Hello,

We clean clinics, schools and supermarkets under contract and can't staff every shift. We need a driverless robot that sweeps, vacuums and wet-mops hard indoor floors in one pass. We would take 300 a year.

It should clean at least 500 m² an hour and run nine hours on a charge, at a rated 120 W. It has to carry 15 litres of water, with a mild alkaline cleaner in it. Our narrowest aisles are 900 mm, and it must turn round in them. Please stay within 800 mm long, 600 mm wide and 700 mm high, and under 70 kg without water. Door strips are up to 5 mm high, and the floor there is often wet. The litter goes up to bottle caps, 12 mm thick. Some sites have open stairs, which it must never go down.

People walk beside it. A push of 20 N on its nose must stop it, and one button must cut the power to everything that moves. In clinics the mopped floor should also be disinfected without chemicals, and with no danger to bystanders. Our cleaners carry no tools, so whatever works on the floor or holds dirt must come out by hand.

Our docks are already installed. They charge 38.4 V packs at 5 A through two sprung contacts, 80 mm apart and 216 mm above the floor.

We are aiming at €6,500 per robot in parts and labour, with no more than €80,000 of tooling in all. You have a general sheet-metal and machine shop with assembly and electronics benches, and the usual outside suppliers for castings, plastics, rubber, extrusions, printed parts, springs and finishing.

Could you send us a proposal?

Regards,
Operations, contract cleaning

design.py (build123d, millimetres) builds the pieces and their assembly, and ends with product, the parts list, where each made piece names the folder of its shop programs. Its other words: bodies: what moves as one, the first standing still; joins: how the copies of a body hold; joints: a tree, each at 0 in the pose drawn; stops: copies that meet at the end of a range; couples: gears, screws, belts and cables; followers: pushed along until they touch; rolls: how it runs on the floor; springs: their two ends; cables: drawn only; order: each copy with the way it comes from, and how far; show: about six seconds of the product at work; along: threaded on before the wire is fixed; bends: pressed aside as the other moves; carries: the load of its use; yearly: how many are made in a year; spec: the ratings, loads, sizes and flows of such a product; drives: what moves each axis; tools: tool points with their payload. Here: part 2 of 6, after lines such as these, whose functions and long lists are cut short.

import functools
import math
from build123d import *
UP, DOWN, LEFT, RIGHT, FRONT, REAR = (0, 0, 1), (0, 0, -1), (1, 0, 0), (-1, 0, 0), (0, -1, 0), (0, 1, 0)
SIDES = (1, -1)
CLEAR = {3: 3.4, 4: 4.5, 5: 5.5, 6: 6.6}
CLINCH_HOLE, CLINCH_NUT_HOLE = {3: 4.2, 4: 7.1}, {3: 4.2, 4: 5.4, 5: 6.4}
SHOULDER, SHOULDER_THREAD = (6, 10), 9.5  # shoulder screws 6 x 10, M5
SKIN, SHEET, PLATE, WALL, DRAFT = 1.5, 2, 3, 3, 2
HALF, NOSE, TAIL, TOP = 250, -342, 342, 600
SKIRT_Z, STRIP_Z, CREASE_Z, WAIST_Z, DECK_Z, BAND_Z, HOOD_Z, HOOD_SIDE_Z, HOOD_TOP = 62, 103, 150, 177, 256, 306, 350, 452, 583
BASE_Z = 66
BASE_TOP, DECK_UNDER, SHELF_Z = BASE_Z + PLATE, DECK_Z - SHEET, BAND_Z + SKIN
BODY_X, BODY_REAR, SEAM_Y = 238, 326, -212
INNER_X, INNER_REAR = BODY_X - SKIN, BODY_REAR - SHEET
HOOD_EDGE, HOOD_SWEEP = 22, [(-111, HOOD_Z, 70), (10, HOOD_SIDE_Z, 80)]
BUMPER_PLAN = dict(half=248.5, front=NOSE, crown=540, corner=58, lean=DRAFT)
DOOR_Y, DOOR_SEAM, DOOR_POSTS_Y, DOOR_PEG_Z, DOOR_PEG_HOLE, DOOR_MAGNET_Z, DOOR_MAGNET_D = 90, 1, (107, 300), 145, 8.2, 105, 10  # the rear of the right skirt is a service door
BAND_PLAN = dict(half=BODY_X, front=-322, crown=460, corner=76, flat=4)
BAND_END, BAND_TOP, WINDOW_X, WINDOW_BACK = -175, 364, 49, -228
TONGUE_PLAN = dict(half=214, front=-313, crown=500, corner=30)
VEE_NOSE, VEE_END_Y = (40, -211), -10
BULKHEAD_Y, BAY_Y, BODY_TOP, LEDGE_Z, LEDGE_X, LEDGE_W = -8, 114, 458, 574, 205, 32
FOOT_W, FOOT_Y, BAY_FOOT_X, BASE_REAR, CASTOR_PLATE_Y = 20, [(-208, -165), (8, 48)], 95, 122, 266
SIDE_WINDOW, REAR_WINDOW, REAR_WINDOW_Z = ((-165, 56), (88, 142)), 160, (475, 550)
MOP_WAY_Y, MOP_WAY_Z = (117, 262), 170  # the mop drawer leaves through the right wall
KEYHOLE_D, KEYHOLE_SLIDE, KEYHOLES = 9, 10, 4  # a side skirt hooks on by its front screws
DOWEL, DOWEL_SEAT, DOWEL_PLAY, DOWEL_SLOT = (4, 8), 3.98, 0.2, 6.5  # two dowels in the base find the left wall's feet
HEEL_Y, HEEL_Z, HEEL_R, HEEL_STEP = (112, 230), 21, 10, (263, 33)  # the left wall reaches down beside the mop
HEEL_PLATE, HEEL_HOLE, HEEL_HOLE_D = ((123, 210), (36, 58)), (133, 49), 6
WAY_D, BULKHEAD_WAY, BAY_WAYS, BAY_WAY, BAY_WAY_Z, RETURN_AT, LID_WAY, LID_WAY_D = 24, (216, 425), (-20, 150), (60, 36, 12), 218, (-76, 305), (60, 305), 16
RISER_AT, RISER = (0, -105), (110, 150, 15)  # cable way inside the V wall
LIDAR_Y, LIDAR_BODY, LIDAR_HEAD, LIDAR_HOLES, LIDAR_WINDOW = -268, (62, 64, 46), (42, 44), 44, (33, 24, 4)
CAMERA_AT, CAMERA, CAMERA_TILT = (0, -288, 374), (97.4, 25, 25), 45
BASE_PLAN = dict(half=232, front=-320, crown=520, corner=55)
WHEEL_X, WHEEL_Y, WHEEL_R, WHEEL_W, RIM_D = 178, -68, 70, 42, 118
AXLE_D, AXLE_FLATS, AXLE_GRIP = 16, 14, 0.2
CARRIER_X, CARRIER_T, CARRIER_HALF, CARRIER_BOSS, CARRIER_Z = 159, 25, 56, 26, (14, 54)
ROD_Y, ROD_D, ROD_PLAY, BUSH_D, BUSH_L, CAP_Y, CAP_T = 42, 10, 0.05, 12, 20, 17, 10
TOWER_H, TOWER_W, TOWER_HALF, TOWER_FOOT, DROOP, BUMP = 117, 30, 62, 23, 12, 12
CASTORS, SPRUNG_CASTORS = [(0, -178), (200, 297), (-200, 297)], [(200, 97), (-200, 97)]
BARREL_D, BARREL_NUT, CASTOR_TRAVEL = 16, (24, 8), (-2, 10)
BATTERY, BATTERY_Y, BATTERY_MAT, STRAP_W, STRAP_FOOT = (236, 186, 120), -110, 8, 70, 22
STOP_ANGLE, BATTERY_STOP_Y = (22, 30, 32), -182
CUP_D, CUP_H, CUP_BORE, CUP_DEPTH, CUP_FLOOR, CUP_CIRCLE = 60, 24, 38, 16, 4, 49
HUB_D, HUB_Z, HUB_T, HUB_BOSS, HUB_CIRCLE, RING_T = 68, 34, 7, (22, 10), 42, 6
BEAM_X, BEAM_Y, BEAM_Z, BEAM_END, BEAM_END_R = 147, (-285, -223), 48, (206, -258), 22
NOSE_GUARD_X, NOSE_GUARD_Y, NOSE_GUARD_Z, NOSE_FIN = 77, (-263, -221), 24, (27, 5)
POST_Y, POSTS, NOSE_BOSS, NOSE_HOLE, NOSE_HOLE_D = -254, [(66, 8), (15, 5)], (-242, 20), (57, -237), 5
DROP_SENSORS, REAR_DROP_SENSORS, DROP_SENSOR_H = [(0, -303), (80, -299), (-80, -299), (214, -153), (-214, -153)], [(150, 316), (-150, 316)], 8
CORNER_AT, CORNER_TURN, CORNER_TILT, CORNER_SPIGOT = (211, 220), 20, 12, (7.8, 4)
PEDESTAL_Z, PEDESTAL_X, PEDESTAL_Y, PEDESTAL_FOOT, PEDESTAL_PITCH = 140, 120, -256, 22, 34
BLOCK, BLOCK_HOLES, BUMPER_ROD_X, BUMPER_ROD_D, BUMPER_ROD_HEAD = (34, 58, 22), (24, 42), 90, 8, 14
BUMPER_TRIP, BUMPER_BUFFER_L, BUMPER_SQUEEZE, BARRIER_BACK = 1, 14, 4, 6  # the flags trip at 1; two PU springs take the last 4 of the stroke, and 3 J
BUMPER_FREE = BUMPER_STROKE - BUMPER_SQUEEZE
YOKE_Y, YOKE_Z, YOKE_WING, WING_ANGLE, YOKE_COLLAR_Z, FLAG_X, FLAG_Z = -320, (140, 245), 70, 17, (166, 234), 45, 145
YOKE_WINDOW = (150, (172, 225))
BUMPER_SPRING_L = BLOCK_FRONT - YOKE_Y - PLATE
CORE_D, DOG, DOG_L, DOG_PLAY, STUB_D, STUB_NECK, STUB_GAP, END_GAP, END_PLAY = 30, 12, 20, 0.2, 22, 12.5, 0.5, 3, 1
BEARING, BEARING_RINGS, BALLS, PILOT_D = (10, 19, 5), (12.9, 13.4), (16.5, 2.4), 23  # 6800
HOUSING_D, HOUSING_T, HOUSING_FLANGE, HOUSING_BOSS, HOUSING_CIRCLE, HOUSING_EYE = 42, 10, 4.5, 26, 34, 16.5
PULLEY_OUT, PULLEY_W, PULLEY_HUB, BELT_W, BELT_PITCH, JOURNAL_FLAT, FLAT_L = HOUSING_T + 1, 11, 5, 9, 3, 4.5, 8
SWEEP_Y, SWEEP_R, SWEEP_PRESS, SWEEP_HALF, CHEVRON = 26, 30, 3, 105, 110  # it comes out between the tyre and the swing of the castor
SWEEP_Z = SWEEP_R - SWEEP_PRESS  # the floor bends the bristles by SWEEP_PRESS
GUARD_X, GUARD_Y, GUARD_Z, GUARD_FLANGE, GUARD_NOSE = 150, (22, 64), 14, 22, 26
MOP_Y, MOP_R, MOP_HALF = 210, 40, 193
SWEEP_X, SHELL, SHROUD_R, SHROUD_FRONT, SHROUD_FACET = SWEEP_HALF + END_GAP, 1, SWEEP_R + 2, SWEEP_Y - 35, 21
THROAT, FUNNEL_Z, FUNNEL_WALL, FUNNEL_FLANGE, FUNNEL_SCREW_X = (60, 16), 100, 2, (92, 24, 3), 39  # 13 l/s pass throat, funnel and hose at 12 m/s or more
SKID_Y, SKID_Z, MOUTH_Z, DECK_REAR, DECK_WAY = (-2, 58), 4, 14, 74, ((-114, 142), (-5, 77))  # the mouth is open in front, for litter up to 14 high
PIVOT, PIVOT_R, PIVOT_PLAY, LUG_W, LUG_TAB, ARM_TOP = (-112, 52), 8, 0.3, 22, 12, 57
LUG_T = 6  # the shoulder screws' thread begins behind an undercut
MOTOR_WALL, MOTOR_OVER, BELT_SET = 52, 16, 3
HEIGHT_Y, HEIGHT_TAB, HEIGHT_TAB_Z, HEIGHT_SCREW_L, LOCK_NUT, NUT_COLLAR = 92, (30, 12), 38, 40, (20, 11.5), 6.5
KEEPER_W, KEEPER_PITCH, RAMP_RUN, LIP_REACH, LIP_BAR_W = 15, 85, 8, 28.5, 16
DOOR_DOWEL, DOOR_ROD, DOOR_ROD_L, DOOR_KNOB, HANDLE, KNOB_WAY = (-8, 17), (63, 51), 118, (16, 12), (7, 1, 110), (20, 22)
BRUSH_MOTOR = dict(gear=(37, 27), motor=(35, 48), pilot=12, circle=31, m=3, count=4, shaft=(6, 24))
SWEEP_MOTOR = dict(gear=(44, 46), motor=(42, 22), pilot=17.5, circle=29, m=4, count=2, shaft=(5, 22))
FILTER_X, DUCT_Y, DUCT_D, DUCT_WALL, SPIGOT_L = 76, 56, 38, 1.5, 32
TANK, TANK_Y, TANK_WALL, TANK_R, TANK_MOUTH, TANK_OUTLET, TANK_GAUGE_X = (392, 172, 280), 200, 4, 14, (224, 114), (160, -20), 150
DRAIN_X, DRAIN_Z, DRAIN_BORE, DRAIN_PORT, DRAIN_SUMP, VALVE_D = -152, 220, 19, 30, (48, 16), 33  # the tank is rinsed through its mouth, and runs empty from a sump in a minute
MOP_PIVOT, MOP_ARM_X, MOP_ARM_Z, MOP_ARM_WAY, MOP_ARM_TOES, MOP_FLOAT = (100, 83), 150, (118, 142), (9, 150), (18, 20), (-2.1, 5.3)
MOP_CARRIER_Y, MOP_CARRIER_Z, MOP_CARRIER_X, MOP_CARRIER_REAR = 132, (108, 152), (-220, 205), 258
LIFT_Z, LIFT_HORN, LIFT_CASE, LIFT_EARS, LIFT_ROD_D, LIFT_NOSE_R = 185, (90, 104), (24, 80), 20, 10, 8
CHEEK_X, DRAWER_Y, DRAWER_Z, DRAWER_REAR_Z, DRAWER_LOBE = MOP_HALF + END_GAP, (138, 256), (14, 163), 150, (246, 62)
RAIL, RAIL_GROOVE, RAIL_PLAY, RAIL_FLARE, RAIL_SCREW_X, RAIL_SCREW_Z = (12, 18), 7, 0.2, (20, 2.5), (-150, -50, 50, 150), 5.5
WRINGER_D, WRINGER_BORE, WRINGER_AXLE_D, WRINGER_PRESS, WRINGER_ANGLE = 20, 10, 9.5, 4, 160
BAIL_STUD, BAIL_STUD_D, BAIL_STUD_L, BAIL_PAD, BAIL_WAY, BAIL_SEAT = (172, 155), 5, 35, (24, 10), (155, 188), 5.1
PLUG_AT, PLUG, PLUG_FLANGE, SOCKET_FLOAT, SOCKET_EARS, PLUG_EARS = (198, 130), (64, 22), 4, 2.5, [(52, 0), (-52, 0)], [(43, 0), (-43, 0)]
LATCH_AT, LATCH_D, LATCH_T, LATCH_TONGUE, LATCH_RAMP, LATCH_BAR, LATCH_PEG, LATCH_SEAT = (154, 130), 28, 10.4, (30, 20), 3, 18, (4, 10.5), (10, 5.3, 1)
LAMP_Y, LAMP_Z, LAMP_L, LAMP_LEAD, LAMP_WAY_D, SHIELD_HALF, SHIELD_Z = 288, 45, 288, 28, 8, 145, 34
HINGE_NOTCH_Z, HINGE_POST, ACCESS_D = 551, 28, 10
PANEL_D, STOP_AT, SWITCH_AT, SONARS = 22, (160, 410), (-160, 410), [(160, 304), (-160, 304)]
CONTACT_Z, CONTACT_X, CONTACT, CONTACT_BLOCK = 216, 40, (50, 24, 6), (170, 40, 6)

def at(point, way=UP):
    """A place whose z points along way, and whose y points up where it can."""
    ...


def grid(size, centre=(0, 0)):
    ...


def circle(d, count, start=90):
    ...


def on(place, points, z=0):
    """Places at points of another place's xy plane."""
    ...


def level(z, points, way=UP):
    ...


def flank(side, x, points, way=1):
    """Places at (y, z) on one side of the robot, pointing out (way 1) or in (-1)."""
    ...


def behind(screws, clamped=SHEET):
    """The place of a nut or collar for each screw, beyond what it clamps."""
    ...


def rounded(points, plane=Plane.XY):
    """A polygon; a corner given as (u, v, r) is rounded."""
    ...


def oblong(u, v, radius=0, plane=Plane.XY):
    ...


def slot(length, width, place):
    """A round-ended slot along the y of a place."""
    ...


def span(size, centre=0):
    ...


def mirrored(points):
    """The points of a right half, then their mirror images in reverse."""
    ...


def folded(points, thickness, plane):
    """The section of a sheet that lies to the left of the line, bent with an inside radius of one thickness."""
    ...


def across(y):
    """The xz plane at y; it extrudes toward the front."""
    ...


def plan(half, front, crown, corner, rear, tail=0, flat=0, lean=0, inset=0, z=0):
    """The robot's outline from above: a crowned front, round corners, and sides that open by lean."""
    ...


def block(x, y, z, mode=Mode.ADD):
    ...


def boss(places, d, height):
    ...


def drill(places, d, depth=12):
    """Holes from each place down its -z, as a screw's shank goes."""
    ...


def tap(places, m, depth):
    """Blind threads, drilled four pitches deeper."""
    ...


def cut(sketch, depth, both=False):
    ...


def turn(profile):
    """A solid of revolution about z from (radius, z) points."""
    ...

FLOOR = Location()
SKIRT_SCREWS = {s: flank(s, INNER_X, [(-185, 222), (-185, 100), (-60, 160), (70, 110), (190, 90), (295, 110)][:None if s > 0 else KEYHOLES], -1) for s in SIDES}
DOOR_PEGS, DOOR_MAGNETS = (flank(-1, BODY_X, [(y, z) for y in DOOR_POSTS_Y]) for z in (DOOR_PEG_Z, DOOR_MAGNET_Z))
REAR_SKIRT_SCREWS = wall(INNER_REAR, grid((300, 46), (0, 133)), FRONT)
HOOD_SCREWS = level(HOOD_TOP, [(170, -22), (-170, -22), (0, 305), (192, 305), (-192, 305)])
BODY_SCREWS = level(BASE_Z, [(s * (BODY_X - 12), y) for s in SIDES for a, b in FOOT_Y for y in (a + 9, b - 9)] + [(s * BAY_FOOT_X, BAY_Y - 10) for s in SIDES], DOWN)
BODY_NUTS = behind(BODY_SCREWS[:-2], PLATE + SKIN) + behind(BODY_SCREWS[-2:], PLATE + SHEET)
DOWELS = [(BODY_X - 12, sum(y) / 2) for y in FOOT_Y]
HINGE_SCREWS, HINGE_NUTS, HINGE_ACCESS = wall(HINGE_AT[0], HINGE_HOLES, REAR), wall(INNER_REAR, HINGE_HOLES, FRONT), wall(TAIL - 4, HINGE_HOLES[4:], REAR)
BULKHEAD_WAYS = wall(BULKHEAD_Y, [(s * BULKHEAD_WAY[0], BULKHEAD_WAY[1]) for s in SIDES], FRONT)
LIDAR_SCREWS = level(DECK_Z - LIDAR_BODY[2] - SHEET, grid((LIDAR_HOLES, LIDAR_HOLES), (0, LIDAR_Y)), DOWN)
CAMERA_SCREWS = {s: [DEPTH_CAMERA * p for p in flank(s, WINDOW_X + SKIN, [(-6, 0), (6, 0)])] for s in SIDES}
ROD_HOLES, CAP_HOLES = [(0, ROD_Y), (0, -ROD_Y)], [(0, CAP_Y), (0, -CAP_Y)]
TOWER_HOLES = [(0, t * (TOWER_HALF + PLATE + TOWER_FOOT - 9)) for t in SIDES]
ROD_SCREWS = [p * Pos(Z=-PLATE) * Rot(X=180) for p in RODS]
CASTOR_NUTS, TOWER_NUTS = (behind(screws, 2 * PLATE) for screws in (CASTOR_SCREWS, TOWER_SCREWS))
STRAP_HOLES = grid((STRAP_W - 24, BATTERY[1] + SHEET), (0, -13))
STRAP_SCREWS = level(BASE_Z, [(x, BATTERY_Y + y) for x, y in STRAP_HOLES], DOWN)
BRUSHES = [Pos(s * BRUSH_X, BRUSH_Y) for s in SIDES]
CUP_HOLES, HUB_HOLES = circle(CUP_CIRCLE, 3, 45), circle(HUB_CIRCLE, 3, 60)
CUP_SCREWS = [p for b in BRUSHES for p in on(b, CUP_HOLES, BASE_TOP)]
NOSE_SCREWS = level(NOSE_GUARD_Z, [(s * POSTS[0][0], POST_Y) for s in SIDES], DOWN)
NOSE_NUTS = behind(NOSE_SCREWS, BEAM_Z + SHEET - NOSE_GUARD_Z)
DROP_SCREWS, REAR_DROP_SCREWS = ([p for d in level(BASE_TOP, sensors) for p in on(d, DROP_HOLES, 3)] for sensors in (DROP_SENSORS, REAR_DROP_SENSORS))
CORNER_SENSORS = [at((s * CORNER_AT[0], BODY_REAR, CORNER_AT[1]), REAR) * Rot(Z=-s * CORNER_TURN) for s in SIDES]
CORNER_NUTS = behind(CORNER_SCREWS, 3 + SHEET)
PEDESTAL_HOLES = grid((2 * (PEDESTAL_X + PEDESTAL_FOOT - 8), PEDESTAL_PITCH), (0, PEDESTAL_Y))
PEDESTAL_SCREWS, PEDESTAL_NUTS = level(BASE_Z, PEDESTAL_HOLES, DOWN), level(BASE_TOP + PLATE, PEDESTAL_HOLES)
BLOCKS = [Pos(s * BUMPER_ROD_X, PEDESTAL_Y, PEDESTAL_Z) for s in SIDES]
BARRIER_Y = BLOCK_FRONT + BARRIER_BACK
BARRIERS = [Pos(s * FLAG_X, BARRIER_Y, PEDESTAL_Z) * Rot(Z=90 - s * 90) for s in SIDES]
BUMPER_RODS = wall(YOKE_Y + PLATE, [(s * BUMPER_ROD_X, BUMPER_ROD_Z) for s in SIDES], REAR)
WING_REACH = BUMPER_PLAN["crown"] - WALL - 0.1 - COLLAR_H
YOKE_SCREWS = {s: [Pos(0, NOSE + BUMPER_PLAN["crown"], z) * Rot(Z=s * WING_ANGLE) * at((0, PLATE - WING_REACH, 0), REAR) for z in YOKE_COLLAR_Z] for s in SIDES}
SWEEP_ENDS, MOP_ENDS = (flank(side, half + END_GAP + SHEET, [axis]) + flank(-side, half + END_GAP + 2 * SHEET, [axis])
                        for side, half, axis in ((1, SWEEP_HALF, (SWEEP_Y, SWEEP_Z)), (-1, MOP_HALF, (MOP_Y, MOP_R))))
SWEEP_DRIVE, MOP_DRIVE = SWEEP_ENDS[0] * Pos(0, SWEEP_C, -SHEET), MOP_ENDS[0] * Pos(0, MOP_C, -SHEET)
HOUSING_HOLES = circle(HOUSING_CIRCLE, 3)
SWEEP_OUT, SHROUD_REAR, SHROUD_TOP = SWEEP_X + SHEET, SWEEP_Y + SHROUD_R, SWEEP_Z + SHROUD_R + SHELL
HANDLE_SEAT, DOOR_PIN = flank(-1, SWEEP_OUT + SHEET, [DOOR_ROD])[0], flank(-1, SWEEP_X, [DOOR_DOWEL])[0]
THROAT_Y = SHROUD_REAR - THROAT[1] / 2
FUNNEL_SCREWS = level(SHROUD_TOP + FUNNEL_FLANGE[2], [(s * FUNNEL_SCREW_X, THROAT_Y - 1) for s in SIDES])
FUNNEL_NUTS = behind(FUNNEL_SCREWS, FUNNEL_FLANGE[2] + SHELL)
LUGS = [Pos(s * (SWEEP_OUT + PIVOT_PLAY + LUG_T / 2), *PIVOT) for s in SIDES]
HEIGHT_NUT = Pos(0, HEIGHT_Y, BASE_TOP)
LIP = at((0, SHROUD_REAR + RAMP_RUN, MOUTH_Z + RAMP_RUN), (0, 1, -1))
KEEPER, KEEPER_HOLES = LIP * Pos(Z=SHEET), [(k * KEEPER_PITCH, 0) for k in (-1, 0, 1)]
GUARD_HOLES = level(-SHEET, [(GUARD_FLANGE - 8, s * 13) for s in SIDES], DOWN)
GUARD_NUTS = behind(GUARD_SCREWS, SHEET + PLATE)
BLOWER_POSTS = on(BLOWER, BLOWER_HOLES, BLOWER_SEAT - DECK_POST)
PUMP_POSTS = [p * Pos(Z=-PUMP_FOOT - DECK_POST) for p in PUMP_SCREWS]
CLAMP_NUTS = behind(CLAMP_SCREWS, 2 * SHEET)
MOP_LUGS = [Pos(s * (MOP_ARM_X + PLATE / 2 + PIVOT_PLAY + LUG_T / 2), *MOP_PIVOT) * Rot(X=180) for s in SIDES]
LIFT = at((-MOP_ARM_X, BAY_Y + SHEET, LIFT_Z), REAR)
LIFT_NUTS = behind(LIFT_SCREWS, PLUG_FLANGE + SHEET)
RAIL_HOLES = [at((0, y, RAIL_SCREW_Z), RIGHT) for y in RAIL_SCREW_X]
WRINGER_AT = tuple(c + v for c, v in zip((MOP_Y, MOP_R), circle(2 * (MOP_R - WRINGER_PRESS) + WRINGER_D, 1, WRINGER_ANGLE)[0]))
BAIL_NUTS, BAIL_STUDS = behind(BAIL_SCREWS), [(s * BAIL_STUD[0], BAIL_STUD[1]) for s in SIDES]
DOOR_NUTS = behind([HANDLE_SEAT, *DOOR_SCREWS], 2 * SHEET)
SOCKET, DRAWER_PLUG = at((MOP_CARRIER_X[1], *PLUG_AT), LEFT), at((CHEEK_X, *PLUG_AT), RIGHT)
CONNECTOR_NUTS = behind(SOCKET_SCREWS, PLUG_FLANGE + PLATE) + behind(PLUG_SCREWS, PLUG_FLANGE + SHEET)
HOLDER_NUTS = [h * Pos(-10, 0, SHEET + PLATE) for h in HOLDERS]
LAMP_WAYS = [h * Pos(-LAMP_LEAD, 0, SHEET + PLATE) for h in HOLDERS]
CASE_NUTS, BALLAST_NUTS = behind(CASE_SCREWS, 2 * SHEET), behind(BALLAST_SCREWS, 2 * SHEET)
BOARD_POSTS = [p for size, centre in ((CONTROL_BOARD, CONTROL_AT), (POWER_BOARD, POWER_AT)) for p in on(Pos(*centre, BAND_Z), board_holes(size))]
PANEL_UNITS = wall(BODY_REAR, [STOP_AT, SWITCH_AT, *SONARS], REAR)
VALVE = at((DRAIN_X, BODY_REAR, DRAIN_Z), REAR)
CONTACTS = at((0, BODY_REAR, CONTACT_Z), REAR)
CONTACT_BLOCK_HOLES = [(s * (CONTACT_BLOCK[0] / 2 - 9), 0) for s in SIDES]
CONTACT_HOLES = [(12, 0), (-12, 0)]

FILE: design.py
# ---------------------------------------------------------------- welded steel body

def make_side_wall(side):
    edge = BASE_TOP + 2 * SKIN
    (y0, _, _), (y1, _, _) = HOOD_SWEEP
    (front, rear), (step_y, step_z) = HEEL_Y, HEEL_STEP
    heel = [(front, edge, 4), (front, HEEL_Z, 4), (rear, HEEL_Z, HEEL_R), (rear, step_z), (step_y, step_z, 4), (step_y, BASE_Z, 2)]
    way = [(MOP_WAY_Y[0], edge, 2), (MOP_WAY_Y[0], MOP_WAY_Z, 3), (MOP_WAY_Y[1], MOP_WAY_Z, 3), (MOP_WAY_Y[1], BASE_Z, 2)]
    with BuildPart() as part:
        extrude(rounded([(SEAM_Y, edge, 2), *(heel if side > 0 else way), (INNER_REAR, BASE_Z, 2), (INNER_REAR, BODY_TOP), (y1 - 12, BODY_TOP, 20), (y0 - 4, BAND_TOP, 20), (BAND_END, BAND_TOP),
                         (BAND_END, BAND_Z), (VEE_END_Y, BAND_Z), (VEE_END_Y, DECK_Z), (SEAM_Y, DECK_Z)], Plane.YZ.offset(INNER_X)), SKIN)
        cut(oblong(*SIDE_WINDOW, 12, Plane.YZ.offset(INNER_X)), SKIN)
        for y in FOOT_Y:
            extrude(folded([(BODY_X - FOOT_W, BASE_TOP), (BODY_X, BASE_TOP), (BODY_X, edge + 5)], SKIN, across(y[1])), y[1] - y[0])
        for _, y, z in (screw.position for screw in SKIRT_SCREWS[1][:KEYHOLES]):
            cut(oblong((y, y + KEYHOLE_SLIDE), span(CLEAR[4], z), 0, Plane.YZ.offset(INNER_X)), SKIN)
            drill(flank(1, BODY_X, [(y + KEYHOLE_SLIDE, z)]), KEYHOLE_D)
        drill(SKIRT_SCREWS[1][:len(SKIRT_SCREWS[side])], CLEAR[4])
        drill(BODY_NUTS, CLINCH_NUT_HOLE[4])
        if side > 0:
            drill(level(BASE_TOP + SKIN, DOWELS[:1]), DOWEL[0] + DOWEL_PLAY)
            cut(slot(DOWEL_SLOT, DOWEL[0] + DOWEL_PLAY, Pos(*DOWELS[1], BASE_TOP)), SKIN)
            drill(flank(1, BODY_X, [HEEL_HOLE]), HEEL_HOLE_D)
        else:
            mirror(about=Plane.YZ, mode=Mode.REPLACE)
            drill(DOOR_PEGS, DOOR_PEG_HOLE)
    return part.part


def make_left_wall():
    return make_side_wall(1)


def make_right_wall():
    return make_side_wall(-1)


def make_heel_plate():
    """Doubles the heel where kerbs rub it."""
    with BuildPart() as part:
        extrude(oblong(*HEEL_PLATE, 6, Plane.YZ.offset(BODY_X)), SKIN)
        drill(flank(1, BODY_X + SKIN, [HEEL_HOLE]), HEEL_HOLE_D)
    return part.part


def riser(z):
    return oblong(span(RISER[0], RISER_AT[0]), span(RISER[1], RISER_AT[1]), RISER[2], Plane.XY.offset(z))


def make_deck():
    with BuildPart() as part:
        block(span(2 * INNER_X), (SEAM_Y, INNER_REAR), (DECK_UNDER, DECK_Z))
        extrude(plan(**TONGUE_PLAN, rear=SEAM_Y, z=DECK_UNDER), SHEET)
        cut(oblong(span(LIDAR_BODY[0] + 2), span(LIDAR_BODY[1] + 2, LIDAR_Y), 4, Plane.XY.offset(DECK_UNDER)), SHEET)
        cut(riser(DECK_UNDER), SHEET)
        drill(level(DECK_Z, [(0, DUCT_Y), (FILTER_X, DUCT_Y)]), DUCT_D - 2 * DUCT_WALL)
        drill(on(Pos(0, TANK_Y, DECK_Z), [TANK_OUTLET]), 36)
        drill([Pos(DRAIN_X, TANK_Y, DECK_Z)], DRAIN_SUMP[0] + 12)
        drill([Pos(*RETURN_AT, DECK_Z)], WAY_D)
        drill(CLAMP_NUTS, CLINCH_NUT_HOLE[4])
        drill(behind(PUMP_POSTS + BLOWER_POSTS, 0), CLINCH_HOLE[4])
    return part.part


def make_vee_wall():
    """Closes the body behind the lidar, and leaves it a fan of 270 degrees."""
    with BuildPart() as part:
        extrude(folded(mirrored([(-INNER_X, VEE_END_Y), (-VEE_NOSE[0], VEE_NOSE[1])]), SKIN, Plane.XY.offset(DECK_Z)), BAND_Z - DECK_Z)
    return part.part


def make_shelf():
    with BuildPart() as part:
        extrude(plan(**BAND_PLAN, rear=BULKHEAD_Y + SKIN, inset=SKIN, z=BAND_Z), SKIN)
        block(span(2 * WINDOW_X), (NOSE, WINDOW_BACK), (BAND_Z, SHELF_Z), Mode.SUBTRACT)
        cut(riser(BAND_Z), SKIN)
        drill([p * Pos(Z=SKIN) for p in BOARD_POSTS], CLINCH_HOLE[3])
    return part.part


def make_band():
    with BuildPart() as part:
        extrude(plan(**BAND_PLAN, rear=BAND_END, z=BAND_Z), BAND_TOP - BAND_Z)
        cut(plan(**BAND_PLAN, rear=0, inset=SKIN, z=BAND_Z), BAND_TOP - BAND_Z)
        # The window's sides are square to the rolled strip.
        reach = BAND_PLAN["crown"]
        flare = WINDOW_X * (reach + 10) / reach, WINDOW_X * (reach - 10) / reach
        centre = BAND_PLAN["front"] + reach
        depth = math.sqrt(reach ** 2 - WINDOW_X ** 2)
        cut(rounded(mirrored([(x, centre - depth * x / WINDOW_X) for x in flare]), Plane.XY.offset(BAND_Z)), HOOD_Z + 2 - BAND_Z)
    return part.part


def make_camera_bay():
    """Lines the window in the band, and carries the 3D camera."""
    front, top = CAMERA_AT[1] - 24, CAMERA_AT[2] + 16
    with BuildPart() as part:
        extrude(folded(mirrored([(-WINDOW_X, front), (-WINDOW_X, WINDOW_BACK)]), SKIN, Plane.XY.offset(SHELF_Z)), top - SHELF_Z)
        drill(CAMERA_SCREWS[1] + CAMERA_SCREWS[-1], CLEAR[3])
    return part.part


def make_lidar_bracket():
    half, floor = LIDAR_BODY[0] / 2 + 6, DECK_Z - LIDAR_BODY[2]
    with BuildPart() as part:
        extrude(folded(mirrored([(half, DECK_UNDER), (half, floor)]), SHEET, across(LIDAR_Y + 30)), 60)
        drill(LIDAR_SCREWS, CLEAR[3])
    return part.part


def upright(low, y):
    """A wall across the body whose top is narrower, to stand inside the hood."""
    return rounded(mirrored([(INNER_X, low), (INNER_X, BODY_TOP - 6), (LEDGE_X, BODY_TOP + 20, 10), (LEDGE_X, LEDGE_Z - 2 * SHEET)]), across(y))


def ledge(y):
    return folded([(y, LEDGE_Z - 10), (y, LEDGE_Z), (y - LEDGE_W, LEDGE_Z)], SHEET, Plane.YZ)


def make_bulkhead():
    with BuildPart() as part:
        extrude(upright(DECK_Z, BULKHEAD_Y + SHEET), SHEET)
        extrude(ledge(BULKHEAD_Y + SHEET), LEDGE_X, both=True)
        drill(HOOD_SCREWS, CLINCH_HOLE[4])
        drill(CASE_NUTS, CLINCH_NUT_HOLE[4])
        drill(BULKHEAD_WAYS, WAY_D)
    return part.part


def make_rear_wall():
    with BuildPart() as part:
        extrude(upright(BASE_TOP, BODY_REAR), SHEET)
        extrude(ledge(BODY_REAR), LEDGE_X, both=True)
        drill(HOOD_SCREWS, CLINCH_HOLE[4])
        drill(HINGE_NUTS + BALLAST_NUTS + on(CONTACTS, CONTACT_BLOCK_HOLES), CLINCH_NUT_HOLE[4])
        drill(REAR_SKIRT_SCREWS, CLEAR[4])
        drill(CORNER_NUTS, CLINCH_NUT_HOLE[3])
        drill(CORNER_SENSORS, CORNER_SPIGOT[0] + 0.2)
        drill([VALVE], VALVE_D + 0.4)
        drill([Pos(*LID_WAY, LEDGE_Z)], LID_WAY_D)
        cut(oblong(span(REAR_WINDOW), REAR_WINDOW_Z, 15, across(BODY_REAR)), SHEET)
        drill(PANEL_UNITS, PANEL_D + 0.3)
        for side in SIDES:
            cut(oblong(span(44, side * CONTACT_X), span(20, CONTACT_Z), 6, across(BODY_REAR)), SHEET)
    return part.part


def make_hinge_post():
    """Stiffens the rear wall under a hinge of the lid."""
    top = LEDGE_Z - 3 * SHEET
    with BuildPart() as part:
        extrude(rounded([(INNER_REAR, DECK_Z), (INNER_REAR, top), (INNER_REAR - HINGE_POST, top, 10), (INNER_REAR - HINGE_POST, DECK_Z)], Plane.YZ), SHEET / 2, both=True)
    return part.part


def make_bay_wall():
    rear, edge = BAY_Y + SHEET, BASE_TOP + 2 * SHEET
    with BuildPart() as part:
        block(span(2 * INNER_X), (BAY_Y, rear), (edge, DECK_UNDER))
        for side in SIDES:
            extrude(folded([(rear - FOOT_W, BASE_TOP), (rear, BASE_TOP), (rear, edge + 5)], SHEET, Plane.YZ.offset(side * BAY_FOOT_X)), 22, both=True)
            cut(oblong(span(MOP_ARM_WAY[0], side * MOP_ARM_X), (BASE_Z, MOP_ARM_WAY[1]), 3, across(rear)), SHEET)
        drill([LIFT], LIFT_ROD_D + 2)
        drill(LIFT_NUTS + BODY_NUTS, CLINCH_NUT_HOLE[4])
        for x in BAY_WAYS:
            cut(oblong(span(BAY_WAY[0], x), span(BAY_WAY[1], BAY_WAY_Z), BAY_WAY[2], across(rear)), SHEET)
    return part.part


def make_castor_plate():
    """Ties the side walls to the rear wall, and carries the rear castors and the lamp."""
    with BuildPart() as part:
        extrude(oblong(span(2 * INNER_X), (CASTOR_PLATE_Y, BODY_REAR), 0, Plane.XY.offset(BASE_Z)), PLATE)
        drill(CASTOR_NUTS, CLINCH_NUT_HOLE[5])
        drill(HOLDER_NUTS, CLINCH_NUT_HOLE[4])
        drill(LAMP_WAYS, LAMP_WAY_D)
        drop_windows(REAR_DROP_SENSORS)
        drill(REAR_DROP_SCREWS, 3)
    return part.part


def make_contact_block():
    with BuildPart() as part:
        extrude(oblong(span(CONTACT_BLOCK[0]), span(CONTACT_BLOCK[1]), 6), CONTACT_BLOCK[2])
        drill(on(FLOOR, CONTACT_BLOCK_HOLES + [(s * CONTACT_X + u, v) for s in SIDES for u, v in CONTACT_HOLES], CONTACT_BLOCK[2]), CLEAR[4])
    return part.part


def make_charging_contact():
    with BuildPart() as part:
        extrude(oblong(span(CONTACT[0]), span(CONTACT[1]), 4), CONTACT[2])
        drill(on(FLOOR, CONTACT_HOLES, CONTACT[2]), 4)
    return part.part


# ---------------------------------------------------------------- base and running gear

def drop_windows(sensors):
    for x, y in sensors:
        cut(oblong(span(16, x), span(9, y), 2, Plane.XY.offset(BASE_TOP)), -PLATE)


def make_base_plate():
    top = Plane.XY.offset(BASE_TOP)
    with BuildPart() as part:
        extrude(rounded(mirrored([(INNER_X, SEAM_Y, 2), (INNER_X, BASE_REAR, 16)]), top), -PLATE)
        extrude(plan(**BASE_PLAN, rear=SEAM_Y, z=BASE_Z), PLATE)
        for s in SIDES:
            cut(oblong(span(WHEEL_W + 7, s * (WHEEL_X + WHEEL_W / 2)), span(2 * WHEEL_R + 10, WHEEL_Y), 6, top), -PLATE)
            cut(oblong(sorted((s * BATTERY[0] / 2, s * (WHEEL_X + 10))), span(2 * CARRIER_BOSS + 6, WHEEL_Y), 4, top), -PLATE)
        for x, y, _ in (lug.position for lug in LUGS + MOP_LUGS):
            cut(oblong(span(LUG_T + 0.2, x), span(LUG_TAB + 0.2, y), 0, top), -PLATE)
        cut(oblong(span(2 * KNOB_WAY[0], -INNER_X), span(KNOB_WAY[1], DOOR_ROD[0]), 4, top), -PLATE)
        drill(level(BASE_TOP, SPRUNG_CASTORS), BARREL_D + 0.3)
        cut(oblong(*DECK_WAY, 4, top), -PLATE)
        drop_windows(DROP_SENSORS)
        drill([b * Pos(Z=BASE_TOP) for b in BRUSHES], CUP_BORE)
        drill(level(BASE_TOP, DOWELS), DOWEL_SEAT)
        drill(BODY_SCREWS + CUP_SCREWS + STRAP_SCREWS + PEDESTAL_SCREWS, CLEAR[4])
        drill(ROD_SCREWS, CLEAR[5])
        drill(CASTOR_NUTS + TOWER_NUTS + [HEIGHT_NUT], CLINCH_NUT_HOLE[5])
        drill(GUARD_NUTS, CLINCH_NUT_HOLE[4])
        drill(DROP_SCREWS, 3)
    return part.part


def make_front_beam():
    front, rear = BEAM_Y
    with BuildPart() as part:
        extrude(folded([(front, BASE_Z), (front, BEAM_Z), (rear, BEAM_Z), (rear, BASE_Z)], SHEET, Plane.YZ), BEAM_X, both=True)
        drill(NOSE_NUTS, CLINCH_NUT_HOLE[3])
        drill(level(BEAM_Z, PEDESTAL_HOLES, DOWN), ACCESS_D)
    return part.part


def make_beam_end():
    """Carries the beam's face on round the brush cup."""
    (x, rear), front = BEAM_END, BEAM_Y[0]
    with BuildPart() as part:
        extrude(rounded([(BEAM_X, front), (x, front, BEAM_END_R), (x, rear), (x - SHEET, rear), (x - SHEET, front + SHEET, BEAM_END_R - SHEET), (BEAM_X, front + SHEET)]), (BASE_Z - BEAM_Z) / 2, both=True)
    return part.part


def make_tower():
    foot = TOWER_HALF + PLATE + TOWER_FOOT
    with BuildPart() as part:
        extrude(folded(mirrored([(-foot, 0), (-TOWER_HALF, 0), (-TOWER_HALF, TOWER_H)]), PLATE, Plane.YZ), TOWER_W / 2, both=True)
        drill(on(FLOOR, ROD_HOLES + [(0, 0)], TOWER_H + PLATE) + on(FLOOR, TOWER_HOLES, PLATE), CLEAR[5])
    return part.part


CARRIER_SOLE, CAP_THREAD = AXLE_GRIP - AXLE_FLATS / 2, 14


def make_wheel_carrier():
    low, high = CARRIER_Z
    with BuildPart() as part:
        extrude(rounded(mirrored([(CARRIER_BOSS, CARRIER_SOLE), (CARRIER_BOSS, low), (CARRIER_HALF, low), (CARRIER_HALF, high)]), Plane.YZ), CARRIER_T / 2, both=True)
        block(span(CARRIER_T), span(AXLE_D + 0.2), span(AXLE_FLATS), Mode.SUBTRACT)
        drill(on(FLOOR, ROD_HOLES, high), BUSH_D, high - low)
        chamfer(part.faces().sort_by(Axis.Z)[-1].edges().filter_by(GeomType.CIRCLE), 0.4)
        tap(level(CARRIER_SOLE, CAP_HOLES, DOWN), 6, CAP_THREAD)
    return part.part


def make_axle_cap():
    with BuildPart() as part:
        extrude(oblong(span(CARRIER_T), span(2 * CARRIER_BOSS), 3), CAP_T)
        drill(on(FLOOR, CAP_HOLES, CAP_T), CLEAR[6])
    return part.part


ROD_THREAD = {4: 10, 5: 11}


def pin_profile(steps):
    """Half the section of a stepped pin from (diameter, length) pairs, with a lead-in at each end."""
    points, z = [], 0
    for d, length in steps:
        points += [(d / 2, z), (d / 2, z + length)]
        z += length
    (r0, _), (r1, _) = points[0], points[-1]
    return [(0, 0), (r0 - 0.5, 0), (r0, 0.5), *points[1:-1], (r1, z - 0.5), (r1 - 0.5, z), (0, z)]


def make_pin(steps, m):
    with BuildPart() as part:
        turn(pin_profile(steps))
        tap([at((0, 0, 0), DOWN), Pos(Z=sum(length for _, length in steps))], m, ROD_THREAD[m])
    return part.part


GUIDE_ROD = [(ROD_D - ROD_PLAY, TOWER_H)]
BUMPER_ROD = [(BUMPER_ROD_HEAD, BUMPER_SPRING_L - BUMPER_FREE - BUMPER_BUFFER_L), (BUMPER_ROD_D - 0.04, BLOCK[1] + BUMPER_FREE + BUMPER_BUFFER_L)]


def make_guide_rod():
    return make_pin(GUIDE_ROD, 5)


def make_bumper_rod():
    return make_pin(BUMPER_ROD, 4)


def make_ring(outside, bore, height):
    with BuildPart() as part:
        boss([FLOOR], outside, height)
        drill([Pos(Z=height)], bore, height)
    return part.part


DROOP_RING_T = WHEEL_R + CARRIER_Z[0] - DROOP - BASE_TOP


def make_droop_ring():
    return make_ring(20, ROD_D + 0.4, DROOP_RING_T)


# Springs: wire, outside, active coils, free and fitted length
WHEEL_SPRING = (2, 17, 18, 102, BASE_TOP + TOWER_H - WHEEL_R - CARRIER_Z[1])
BUMPER_SPRING = (1.4, 21, 8, 42, BUMPER_SPRING_L)
WRINGER_SPRING = (1.5, 14, 5, 26.5, 18)


def make_spring(wire, outside, coils, free, fitted):
    return make_ring(outside, outside - 2 * wire, fitted)


def make_wheel_spring():
    return make_spring(*WHEEL_SPRING)


def make_bumper_spring():
    return make_spring(*BUMPER_SPRING)


def make_wringer_spring():
    return make_spring(*WRINGER_SPRING)


BATTERY_Z = BATTERY_MAT - 2.5  # the strap squeezes the mats

def make_battery_strap():
    """Its rear foot is turned in under the battery, clear of the sweep deck."""
    half, top = BATTERY[1] / 2, BATTERY_Z + BATTERY[2]
    with BuildPart() as part:
        extrude(folded([(-half - STRAP_FOOT, 0), (-half, 0), (-half, top), (half, top), (half, SHEET), (half - STRAP_FOOT, SHEET)], SHEET, Plane.YZ), STRAP_W / 2, both=True)
        drill(on(FLOOR, STRAP_HOLES, SHEET), CLINCH_NUT_HOLE[4])
    return part.part


def make_stop_angle():
    foot, width, height = STOP_ANGLE
    with BuildPart() as part:
        extrude(folded([(0, height), (0, 0), (foot, 0)], SHEET, Plane.XZ), width / 2, both=True)
    return part.part


def make_battery_mat():
    with BuildPart() as part:
        extrude(oblong(span(60), span(BATTERY[1] - 10), 5), BATTERY_MAT)
    return part.part


# ---------------------------------------------------------------- side brushes, nose guard, bumper guides

def motor_holes(motor):
    return circle(motor["circle"], motor["count"], 0)


CUP_THREAD = 11
CUP_PROFILE = [(CUP_BORE / 2, 0), (CUP_D / 2 - 0.5, 0), (CUP_D / 2, -0.5), (CUP_D / 2, 0.5 - CUP_H), (CUP_D / 2 - 0.5, -CUP_H), (CUP_D / 2 - 7, -CUP_H), (CUP_D / 2 - 7, -CUP_DEPTH - CUP_FLOOR),
               (BRUSH_MOTOR["pilot"] / 2 + 0.1, -CUP_DEPTH - CUP_FLOOR), (BRUSH_MOTOR["pilot"] / 2 + 0.1, -CUP_DEPTH), (CUP_BORE / 2, -CUP_DEPTH)]


def make_brush_cup():
    """Hangs under the base, carries the gearmotor and shields its shaft from hair."""
    with BuildPart() as part:
        turn(CUP_PROFILE)
        tap(on(FLOOR, CUP_HOLES), 4, CUP_THREAD)
        drill(on(FLOOR, motor_holes(BRUSH_MOTOR), -CUP_DEPTH), CLEAR[3], CUP_FLOOR)
    return part.part


HUB_BORE, HUB_SET_Z = BRUSH_MOTOR["shaft"][0], -HUB_BOSS[1] / 2
HUB_PROFILE = [(HUB_BORE / 2, HUB_T), (HUB_D / 2 - 2, HUB_T), (HUB_D / 2, HUB_T - 2), (HUB_D / 2, 1), (HUB_D / 2 - 1, 0), (HUB_BOSS[0] / 2, 0),
               (HUB_BOSS[0] / 2, 0.5 - HUB_BOSS[1]), (HUB_BOSS[0] / 2 - 0.5, -HUB_BOSS[1]), (HUB_BORE / 2, -HUB_BOSS[1])]


def make_brush_hub():
    with BuildPart() as part:
        turn(HUB_PROFILE)
        drill(on(FLOOR, HUB_HOLES, HUB_T), 3, HUB_T)
        drill([at((HUB_BOSS[0] / 2, 0, HUB_SET_Z), LEFT)], 4, HUB_BOSS[0] / 2)
    return part.part


def make_nose_guard():
    """Fends off what is too tall for the front castor and the sweep deck, and lets litter pass under it."""
    (length, drop), top = NOSE_FIN, NOSE_GUARD_Z + WALL
    with BuildPart() as part:
        extrude(oblong(span(2 * NOSE_GUARD_X), NOSE_GUARD_Y, 0, Plane.XY.offset(NOSE_GUARD_Z)), WALL)
        for s in SIDES:
            fin = [(s * NOSE_GUARD_X, NOSE_GUARD_Z), (s * (NOSE_GUARD_X - length), NOSE_GUARD_Z), (s * NOSE_GUARD_X, NOSE_GUARD_Z - drop)]
            extrude(rounded(fin[::s], across(NOSE_GUARD_Y[0] + WALL)), WALL)
        for x, d in POSTS:
            boss(level(top, [(s * x, POST_Y) for s in SIDES]), d, BEAM_Z - top)
        boss([Pos(0, NOSE_BOSS[0], top)], NOSE_BOSS[1], BEAM_Z - top)
        drill([Pos(0, NOSE_BOSS[0], BEAM_Z)], NOSE_BOSS[1] - 2 * WALL, BEAM_Z - top)
        drill(NOSE_SCREWS, CLEAR[3], BEAM_Z)
        drill(level(top, [(s * NOSE_HOLE[0], NOSE_HOLE[1]) for s in SIDES]), NOSE_HOLE_D)
    return part.part


BARRIER_HOLE = (16, 0)


def make_pedestal():
    foot, leg = PEDESTAL_X + PEDESTAL_FOOT, PEDESTAL_X - PLATE
    with BuildPart() as part:
        extrude(folded(mirrored([(-foot, BASE_TOP), (-leg, BASE_TOP), (-leg, PEDESTAL_Z - PLATE)]), PLATE, across(PEDESTAL_Y)), BLOCK[1] / 2 + 1, both=True)
        drill(PEDESTAL_NUTS, CLINCH_NUT_HOLE[4])
        drill([p for b in BLOCKS for p in on(b, grid(BLOCK_HOLES))] + [b * Pos(BARRIER_HOLE) for b in BARRIERS], 3)
    return part.part


def make_bumper_yoke():
    """Ties the bumper to its two rods; its two flags enter the light barriers."""
    sin, cos = math.sin(math.radians(WING_ANGLE)), math.cos(math.radians(WING_ANGLE))
    knee = (WING_REACH - (NOSE + BUMPER_PLAN["crown"] - YOKE_Y) * cos) / sin
    with BuildPart() as part:
        extrude(folded(mirrored([(-knee - YOKE_WING * cos, YOKE_Y + YOKE_WING * sin), (-knee, YOKE_Y)]), PLATE, Plane.XY.offset(YOKE_Z[0])), YOKE_Z[1] - YOKE_Z[0])
        for side in SIDES:
            block(span(18, side * FLAG_X), span(10, YOKE_Y), (YOKE_Z[0], FLAG_Z + 3 * PLATE), Mode.SUBTRACT)
            extrude(folded([(YOKE_Y, FLAG_Z + 4 * PLATE), (YOKE_Y, FLAG_Z), (BARRIER_Y - BUMPER_TRIP, FLAG_Z)], PLATE, Plane.YZ.offset(side * FLAG_X)), 5, both=True)
        cut(oblong(span(YOKE_WINDOW[0]), YOKE_WINDOW[1], 10, across(YOKE_Y + PLATE)), PLATE)
        drill(YOKE_SCREWS[1] + YOKE_SCREWS[-1] + BUMPER_RODS, CLEAR[4])
    return part.part


# ---------------------------------------------------------------- sweep deck and rollers

def housing_seat(end):
    """In a sheet: holes for the pilot of a bearing housing and for its nuts."""
    drill([end], PILOT_D + 0.2)
    drill(on(end, HOUSING_HOLES), CLINCH_NUT_HOLE[3])


def doorway(y, z, radius, x):
    """The arch through which a roller slides out."""
    cut(rounded([(y - radius, z - 2 * radius), (y + radius, z - 2 * radius), (y + radius, z), (y - radius, z)], Plane.YZ.offset(x[0])), x[1] - x[0])
    drill([at((x[1], y, z), LEFT)], 2 * radius, x[1] - x[0])


def make_sweep_hood():
    """Lies close over the roller, whose rows drive the litter to the throat in its middle."""
    top, front = SHROUD_TOP - SHELL, SHROUD_FRONT
    with BuildPart() as part:
        extrude(folded([(front, MOUTH_Z), (front, top - SHROUD_FACET), (front + SHROUD_FACET, top), (SHROUD_REAR, top)], SHELL, Plane.YZ), SWEEP_X, both=True)
        cut(oblong(span(THROAT[0]), span(2 * THROAT[1], SHROUD_REAR), THROAT[1] / 2, Plane.XY.offset(top)), SHELL)
        drill(FUNNEL_NUTS, CLINCH_NUT_HOLE[3])
    return part.part


def make_funnel_back():
    with BuildPart() as part:
        block(span(2 * SWEEP_X), (SHROUD_REAR, SHROUD_REAR + SHELL), (MOUTH_Z + SHELL, SHROUD_TOP))
    return part.part


def funnel_skin(inset=0):
    """From the slot of the throat to the round spigot, with nearly the same section all the way."""
    length, width = (size + 2 * (FUNNEL_WALL - inset) for size in THROAT)
    with BuildPart() as part:
        with BuildSketch(Plane(origin=(0, THROAT_Y, SHROUD_TOP))):
            SlotOverall(length, width)
        with BuildSketch(Plane(origin=(0, DUCT_Y, FUNNEL_Z))):
            Circle(DUCT_D / 2 - inset)
        loft()
        boss([Pos(0, DUCT_Y, FUNNEL_Z)], DUCT_D - 2 * inset, SPIGOT_L)
    return part.part


def make_funnel():
    length, width, thickness = FUNNEL_FLANGE
    with BuildPart() as part:
        extrude(oblong(span(length), span(width, THROAT_Y), 6, Plane.XY.offset(SHROUD_TOP)), thickness)
        add(funnel_skin())
        add(funnel_skin(FUNNEL_WALL), mode=Mode.SUBTRACT)
        drill(FUNNEL_SCREWS, CLEAR[3])
    return part.part


def make_lip_bar():
    """Carries the lip at 45 degrees; its tongue rests on the head of the height screw."""
    foot, (width, beyond) = SHELL + PLATE / math.sqrt(2), HEIGHT_TAB
    start, knee = (SHROUD_REAR + foot, MOUTH_Z + foot), (SHROUD_REAR + HEIGHT_TAB_Z - MOUTH_Z, HEIGHT_TAB_Z)
    with BuildPart() as part:
        extrude(folded([start, tuple(v + LIP_BAR_W / math.sqrt(2) for v in start)], PLATE, Plane.YZ), SWEEP_X, both=True)
        extrude(folded([start, knee, (HEIGHT_Y + beyond, HEIGHT_TAB_Z)], PLATE, Plane.YZ), width / 2, both=True)
        cut(slot(9, 6, Pos(0, HEIGHT_Y, HEIGHT_TAB_Z)), PLATE)
        drill(on(LIP, KEEPER_HOLES), 3, PLATE)
    return part.part


def deck_side(x, top):
    """A side of the deck with its arm and its skid; top: what stands on it, from rear to front."""
    (y, z), (front, rear), rise, wall_front = PIVOT, SKID_Y, MOUTH_Z - SKID_Z, SWEEP_Y - MOTOR_WALL / 2
    arm = [(wall_front, ARM_TOP, 3), (y - PIVOT_R, z + PIVOT_R, PIVOT_R - 1), (y - PIVOT_R, z - PIVOT_R, PIVOT_R - 1), (y + PIVOT_R, z - PIVOT_R, 6)]
    skid = [(front - 1.2 * rise, MOUTH_Z, 6), (front, SKID_Z, 10), (rear, SKID_Z, 10), (DECK_REAR, SKID_Z + DECK_REAR - rear, 6)]
    extrude(rounded([*arm, *skid, (DECK_REAR, BASE_Z, 6), *top], Plane.YZ.offset(x)), SHEET)
    drill([at((x + SHEET, *PIVOT), LEFT)], PIVOT_BORE)


PIVOT_BORE = SHOULDER[0] + 0.2


def make_drive_plate():
    """The motor drops into it from above; slots set the belt."""
    (front, rear), top, face = span(MOTOR_WALL, SWEEP_Y), SWEEP_DRIVE.position.Z + MOTOR_OVER, SWEEP_DRIVE * Pos(Z=SHEET)
    with BuildPart() as part:
        deck_side(SWEEP_X, [(rear, BASE_Z, 3), (rear, top, 4), (front, top, 4)])
        cut(slot(4 * MOTOR_OVER, SWEEP_MOTOR["pilot"] + 1, face * Pos(Y=2 * MOTOR_OVER - SWEEP_MOTOR["pilot"] / 2 - BELT_SET)), -SHEET)
        for place in on(face, motor_holes(SWEEP_MOTOR)):
            cut(slot(CLEAR[4] + BELT_SET, CLEAR[4], place), -SHEET)
        housing_seat(SWEEP_ENDS[0])
    return part.part


def make_idler_plate():
    with BuildPart() as part:
        deck_side(-SWEEP_OUT, [(SWEEP_Y - MOTOR_WALL / 2, BASE_Z, 3)])
        doorway(SWEEP_Y, SWEEP_Z, SWEEP_R + 0.5, (-SWEEP_OUT, -SWEEP_X))
        block((-SWEEP_OUT, -SWEEP_X), (PIVOT[0], DECK_REAR), (0, MOUTH_Z - PLATE), Mode.SUBTRACT)
        drill(DOOR_NUTS[:1], CLINCH_NUT_HOLE[4])
        drill([DOOR_PIN * Pos(Z=SHEET)], DOWEL_SEAT)
    return part.part


def make_pivot_lug():
    """Its tab stands in a slot of the base."""
    half, tab, under = LUG_W / 2, LUG_TAB / 2, BASE_Z - PIVOT[1]
    with BuildPart() as part:
        extrude(rounded(mirrored([(half, -PIVOT_R, 6), (half, under), (tab, under), (tab, under + PLATE)]), Plane.YZ), LUG_T / 2, both=True)
        drill([at((LUG_T, 0, 0), LEFT)], 5)
    return part.part


def make_sweep_door():
    """A disc with two ears, small enough to pass between tyre and castor; its sole is the deck's right skid."""
    (pin_y, pin_z), (rod_y, rod_z), ear = DOOR_DOWEL, DOOR_ROD, 7
    ears = [(pin_y - ear, pin_z + 5, 4), (pin_y - ear, pin_z - 4, 4), (SKID_Y[0], SKID_Z, 10), (SHROUD_REAR - 8, SKID_Z, 10), (SHROUD_REAR, MOUTH_Z, 6), (SHROUD_REAR, rod_z - 15, 4),
            (rod_y + ear, rod_z - ear, 5), (rod_y + ear, rod_z + ear, 5), (SWEEP_Y, rod_z + ear), (SWEEP_Y, SWEEP_Z)]
    with BuildPart() as part:
        boss([SWEEP_ENDS[1] * Pos(Z=-SHEET)], 2 * SHROUD_R, SHEET)
        block((-SWEEP_OUT - SHEET, -SWEEP_OUT), (PIVOT[0], DECK_REAR), (-SHROUD_R, SKID_Z), Mode.SUBTRACT)
        extrude(rounded(ears, Plane.YZ.offset(-SWEEP_OUT)), -SHEET)
        housing_seat(SWEEP_ENDS[1])
        drill([HANDLE_SEAT], CLEAR[4])
        drill([DOOR_PIN * Pos(Z=2 * SHEET)], DOWEL[0] + DOWEL_PLAY)
    return part.part


def make_door_handle():
    d, wall_t, length = HANDLE
    return make_ring(d, d - 2 * wall_t, length)


def make_strip(reach):
    """A strip across the deck's mouth, that hangs down to reach below its screws."""
    with BuildPart() as part:
        extrude(oblong(span(2 * SWEEP_X - 1), (-reach, KEEPER_W / 2), 1), SHEET)
        drill(on(FLOOR, KEEPER_HOLES, SHEET), CLEAR[3])
    return part.part


def make_sweep_lip():
    """A ramp from the floor, up which the bristles sweep litter."""
    return make_strip(LIP_REACH)


def make_lip_keeper():
    return make_strip(KEEPER_W / 2)


def make_roller_guard():
    """Its web reaches forward under the foot of the tower."""
    half, low, high = (GUARD_Y[1] - GUARD_Y[0]) / 2, GUARD_Z - BASE_Z, -3 * SHEET
    with BuildPart() as part:
        extrude(folded([(GUARD_FLANGE, 0), (0, 0), (0, high)], SHEET, Plane.XZ), half, both=True)
        extrude(rounded([(-half - GUARD_NOSE, high, 3), (-half - GUARD_NOSE, low, 12), (half, low, 12), (half, high)], Plane.YZ), SHEET)
        drill(GUARD_HOLES, CLEAR[4])
    return part.part


def make_spigot():
    return make_ring(DUCT_D, DUCT_D - 2 * DUCT_WALL, SPIGOT_L)


DRIVE_FLANGE, IDLER_FLANGE = (END_GAP - END_PLAY - STUB_GAP + door for door in (0, SHEET))
DOG_CORNERS, DRIVE_TIP = 14, PULLEY_OUT + PULLEY_W + PULLEY_HUB


def stub_profile(flange, dog, tip):
    """From the dog that enters the roller to the journal's tip; z = 0 is the housing's seat. Past the bearings the journal is eased for the pulley."""
    back, seat, eased = -SHEET - STUB_GAP - flange, BEARING[0] / 2 + 0.005, BEARING[0] / 2 - 0.015
    return [(0, back - DOG_L), (dog / 2 - 2.5, back - DOG_L), (dog / 2, back - DOG_L + 4), (dog / 2, back), (STUB_D / 2, back), (STUB_D / 2, -SHEET - STUB_GAP), (STUB_NECK / 2, -SHEET - STUB_GAP),
            (STUB_NECK / 2, -SHEET), (seat, -SHEET), (seat, HOUSING_T), (eased, HOUSING_T + 0.2), (eased, tip - 0.5), (eased - 0.5, tip), (0, tip)]


DRIVE_STUB, IDLER_STUB = stub_profile(DRIVE_FLANGE, DOG_CORNERS, DRIVE_TIP), stub_profile(IDLER_FLANGE, DOG - DOG_PLAY, PULLEY_OUT)


def make_idler_stub():
    with BuildPart() as part:
        turn(IDLER_STUB)
    return part.part


def dog_corners():
    return circle((DOG - DOG_PLAY) / math.cos(math.pi / 6), 6, 0)


def make_drive_stub():
    """A hexagon of 12 drives the roller; the pulley's set screw bears on a flat."""
    with BuildPart() as part:
        turn(DRIVE_STUB)
        with BuildSketch(Plane.XY.offset(DRIVE_STUB[0][1])) as flats:
            Circle(STUB_D / 2)
            Polygon(*dog_corners(), align=None, mode=Mode.SUBTRACT)
        cut(flats.sketch, DOG_L)
        block((JOURNAL_FLAT, BEARING[0]), span(BEARING[0]), (DRIVE_TIP - FLAT_L, DRIVE_TIP), Mode.SUBTRACT)
    return part.part


# The inner rings are pressed onto the stub, m5, each by a sleeve of its own size, with a spacer between them. The outer rings slide into their seats,
# so no press force passes the balls; retaining compound fixes them where they settle, with the bearings' own clearance left free.
SEAT_R, BEARING_SEATS, WEB_PLAY = BEARING[1] / 2 + 0.01, (-SHEET, HOUSING_T - BEARING[2]), 0.1
SPACER_Z = BEARING_SEATS[0] + BEARING[2]
WEB = (SPACER_Z + WEB_PLAY / 2, BEARING_SEATS[1] - WEB_PLAY / 2)
HOUSING_PROFILE = [(SEAT_R + 0.4, -SHEET), (PILOT_D / 2 - 0.4, -SHEET), (PILOT_D / 2, 0.4 - SHEET), (PILOT_D / 2, 0), (HOUSING_D / 2, 0), (HOUSING_D / 2, HOUSING_FLANGE),
                   (HOUSING_BOSS / 2, HOUSING_FLANGE), (HOUSING_BOSS / 2, HOUSING_T - 0.5), (HOUSING_BOSS / 2 - 0.5, HOUSING_T), (SEAT_R + 0.4, HOUSING_T), (SEAT_R, HOUSING_T - 0.4),
                   (SEAT_R, WEB[1]), (HOUSING_EYE / 2, WEB[1]), (HOUSING_EYE / 2, WEB[0]), (SEAT_R, WEB[0]), (SEAT_R, 0.4 - SHEET)]


def make_bearing_housing():
    with BuildPart() as part:
        turn(HOUSING_PROFILE)
        drill(on(FLOOR, HOUSING_HOLES, HOUSING_FLANGE), CLEAR[3])
    return part.part


# ---------------------------------------------------------------- mop carrier and drawer

def plug_window(place, play):
    return oblong(span(PLUG[0] + 2 * play), span(PLUG[1] + 2 * play), 2, Plane(place))


def make_mop_carrier():
    """The drawer's rails run on its edges. Its right end is notched for the latch, and its left end is folded back for the socket."""
    (right, left), (low, high), (front, rear), lead = MOP_CARRIER_X, MOP_CARRIER_Z, span(PLATE, MOP_CARRIER_Y), 4
    with BuildPart() as part:
        extrude(folded([(right, front), (left, front), (left, MOP_CARRIER_REAR)], PLATE, Plane.XY.offset(low)), high - low)
        chamfer(part.faces().sort_by(Axis.X)[0].edges().filter_by(Axis.Y), lead)
        cut(oblong((-CHEEK_X - SHEET - LATCH_T - 0.2, -CHEEK_X - 1), (LATCH_AT[1] - LATCH_TONGUE[1] / 2 - 2, high + lead), 0, across(rear)), PLATE)
        for side in SIDES:
            cut(oblong(span(PLATE + 0.2, side * MOP_ARM_X), span(LUG_TAB + 0.2, sum(MOP_ARM_Z) / 2), 0, across(rear)), PLATE)
        cut(plug_window(SOCKET, SOCKET_FLOAT), -PLATE)
        drill(CONNECTOR_NUTS[:2], CLINCH_NUT_HOLE[4])
    return part.part


def mop_arm(top):
    """The two toes of its sole meet the base at the ends of the float; its tab stands in a slot of the carrier. top: its outline above the pivot, from rear to front."""
    (y, z), (low, high), (front, rear), (tab_low, tab_high) = MOP_PIVOT, MOP_ARM_Z, span(PLATE, MOP_CARRIER_Y), span(LUG_TAB, sum(MOP_ARM_Z) / 2)
    toes = [(y + reach, z - (z - BASE_TOP + reach * math.sin(angle)) / math.cos(angle)) for reach, angle in zip((-MOP_ARM_TOES[0], MOP_ARM_TOES[1]), map(math.radians, MOP_FLOAT[::-1]))]
    tab = [(front, low), (front, tab_low), (rear, tab_low), (rear, tab_high), (front, tab_high), (front, high)]
    with BuildPart() as part:
        extrude(rounded([*toes, (toes[1][0], low, 3), *tab, *top, (toes[0][0], z, 10)], Plane.YZ), PLATE / 2, both=True)
        drill([at((PLATE, *MOP_PIVOT), LEFT)], PIVOT_BORE)
    return part.part


def make_mop_arm():
    return mop_arm([(LIFT_HORN[1], MOP_ARM_Z[1], 10)])


def make_lift_arm():
    """The actuator pushes on the back of its horn."""
    front, rear = LIFT_HORN
    return mop_arm([(rear, MOP_ARM_Z[1], 6), (rear, LIFT_Z + 10, 4), (front, LIFT_Z + 10, 4)])


def rail_section():
    """x from the drawer's wall forward, z from the rail's outer edge."""
    (near, far), floor = span(PLATE + 2 * RAIL_PLAY, DRAWER_Y[0] - MOP_CARRIER_Y), RAIL[1] - RAIL_GROOVE
    return [(0, 0), (RAIL[0], 0), (RAIL[0], RAIL[1]), (far, RAIL[1]), (far, floor), (near, floor), (near, RAIL[1]), (0, RAIL[1])]


def make_rail():
    """Both ends of its groove are flared, to find the carrier."""
    (length, rise), ((far, floor), (near, _)) = RAIL_FLARE, rail_section()[4:6]
    with BuildPart() as part:
        extrude(rounded(rail_section(), Plane.XZ), CHEEK_X, both=True)
        for side in SIDES:
            mouth = [(near, CHEEK_X - length), (far, CHEEK_X - length), (far + rise, CHEEK_X), (near - rise, CHEEK_X)]
            cut(rounded([(x, side * y) for x, y in mouth[::side]], Plane.XY.offset(floor)), RAIL_GROOVE)
        drill(RAIL_HOLES, 4, RAIL[0])
    return part.part


def drawer_side(top):
    """The outline of a cheek or door, cut back below for the rear castor's swing; top: its upper corners, from rear to front."""
    (front, rear), (lobe_y, lobe_z) = DRAWER_Y, DRAWER_LOBE
    return [(front, DRAWER_Z[0], 4), (lobe_y, DRAWER_Z[0], 14), (lobe_y, lobe_z, 3), (rear, lobe_z, 3), *top]


def cheek(x):
    extrude(rounded(drawer_side([(DRAWER_Y[1], DRAWER_REAR_Z, 4), (DRAWER_Y[0], DRAWER_Z[1])]), Plane.YZ.offset(x)), SHEET)


def make_left_cheek():
    """The sponge and the wringer's axle come out through it."""
    x = CHEEK_X, CHEEK_X + SHEET
    with BuildPart() as part:
        cheek(CHEEK_X)
        doorway(MOP_Y, MOP_R, MOP_R + 1, x)
        block(x, (MOP_Y, DRAWER_Y[1]), (0, DRAWER_LOBE[1]), Mode.SUBTRACT)
        cut(slot(2 * WRINGER_AXLE_D + 3, WRINGER_AXLE_D + 2, at((CHEEK_X, *WRINGER_AT), LEFT) * Rot(Z=WRINGER_ANGLE - 90)), SHEET)
        cut(plug_window(DRAWER_PLUG, 0.5), -SHEET)
        drill(DOOR_NUTS[1:] + CONNECTOR_NUTS[2:], CLINCH_NUT_HOLE[4])
        drill(BAIL_NUTS[:1], BAIL_SEAT)
    return part.part
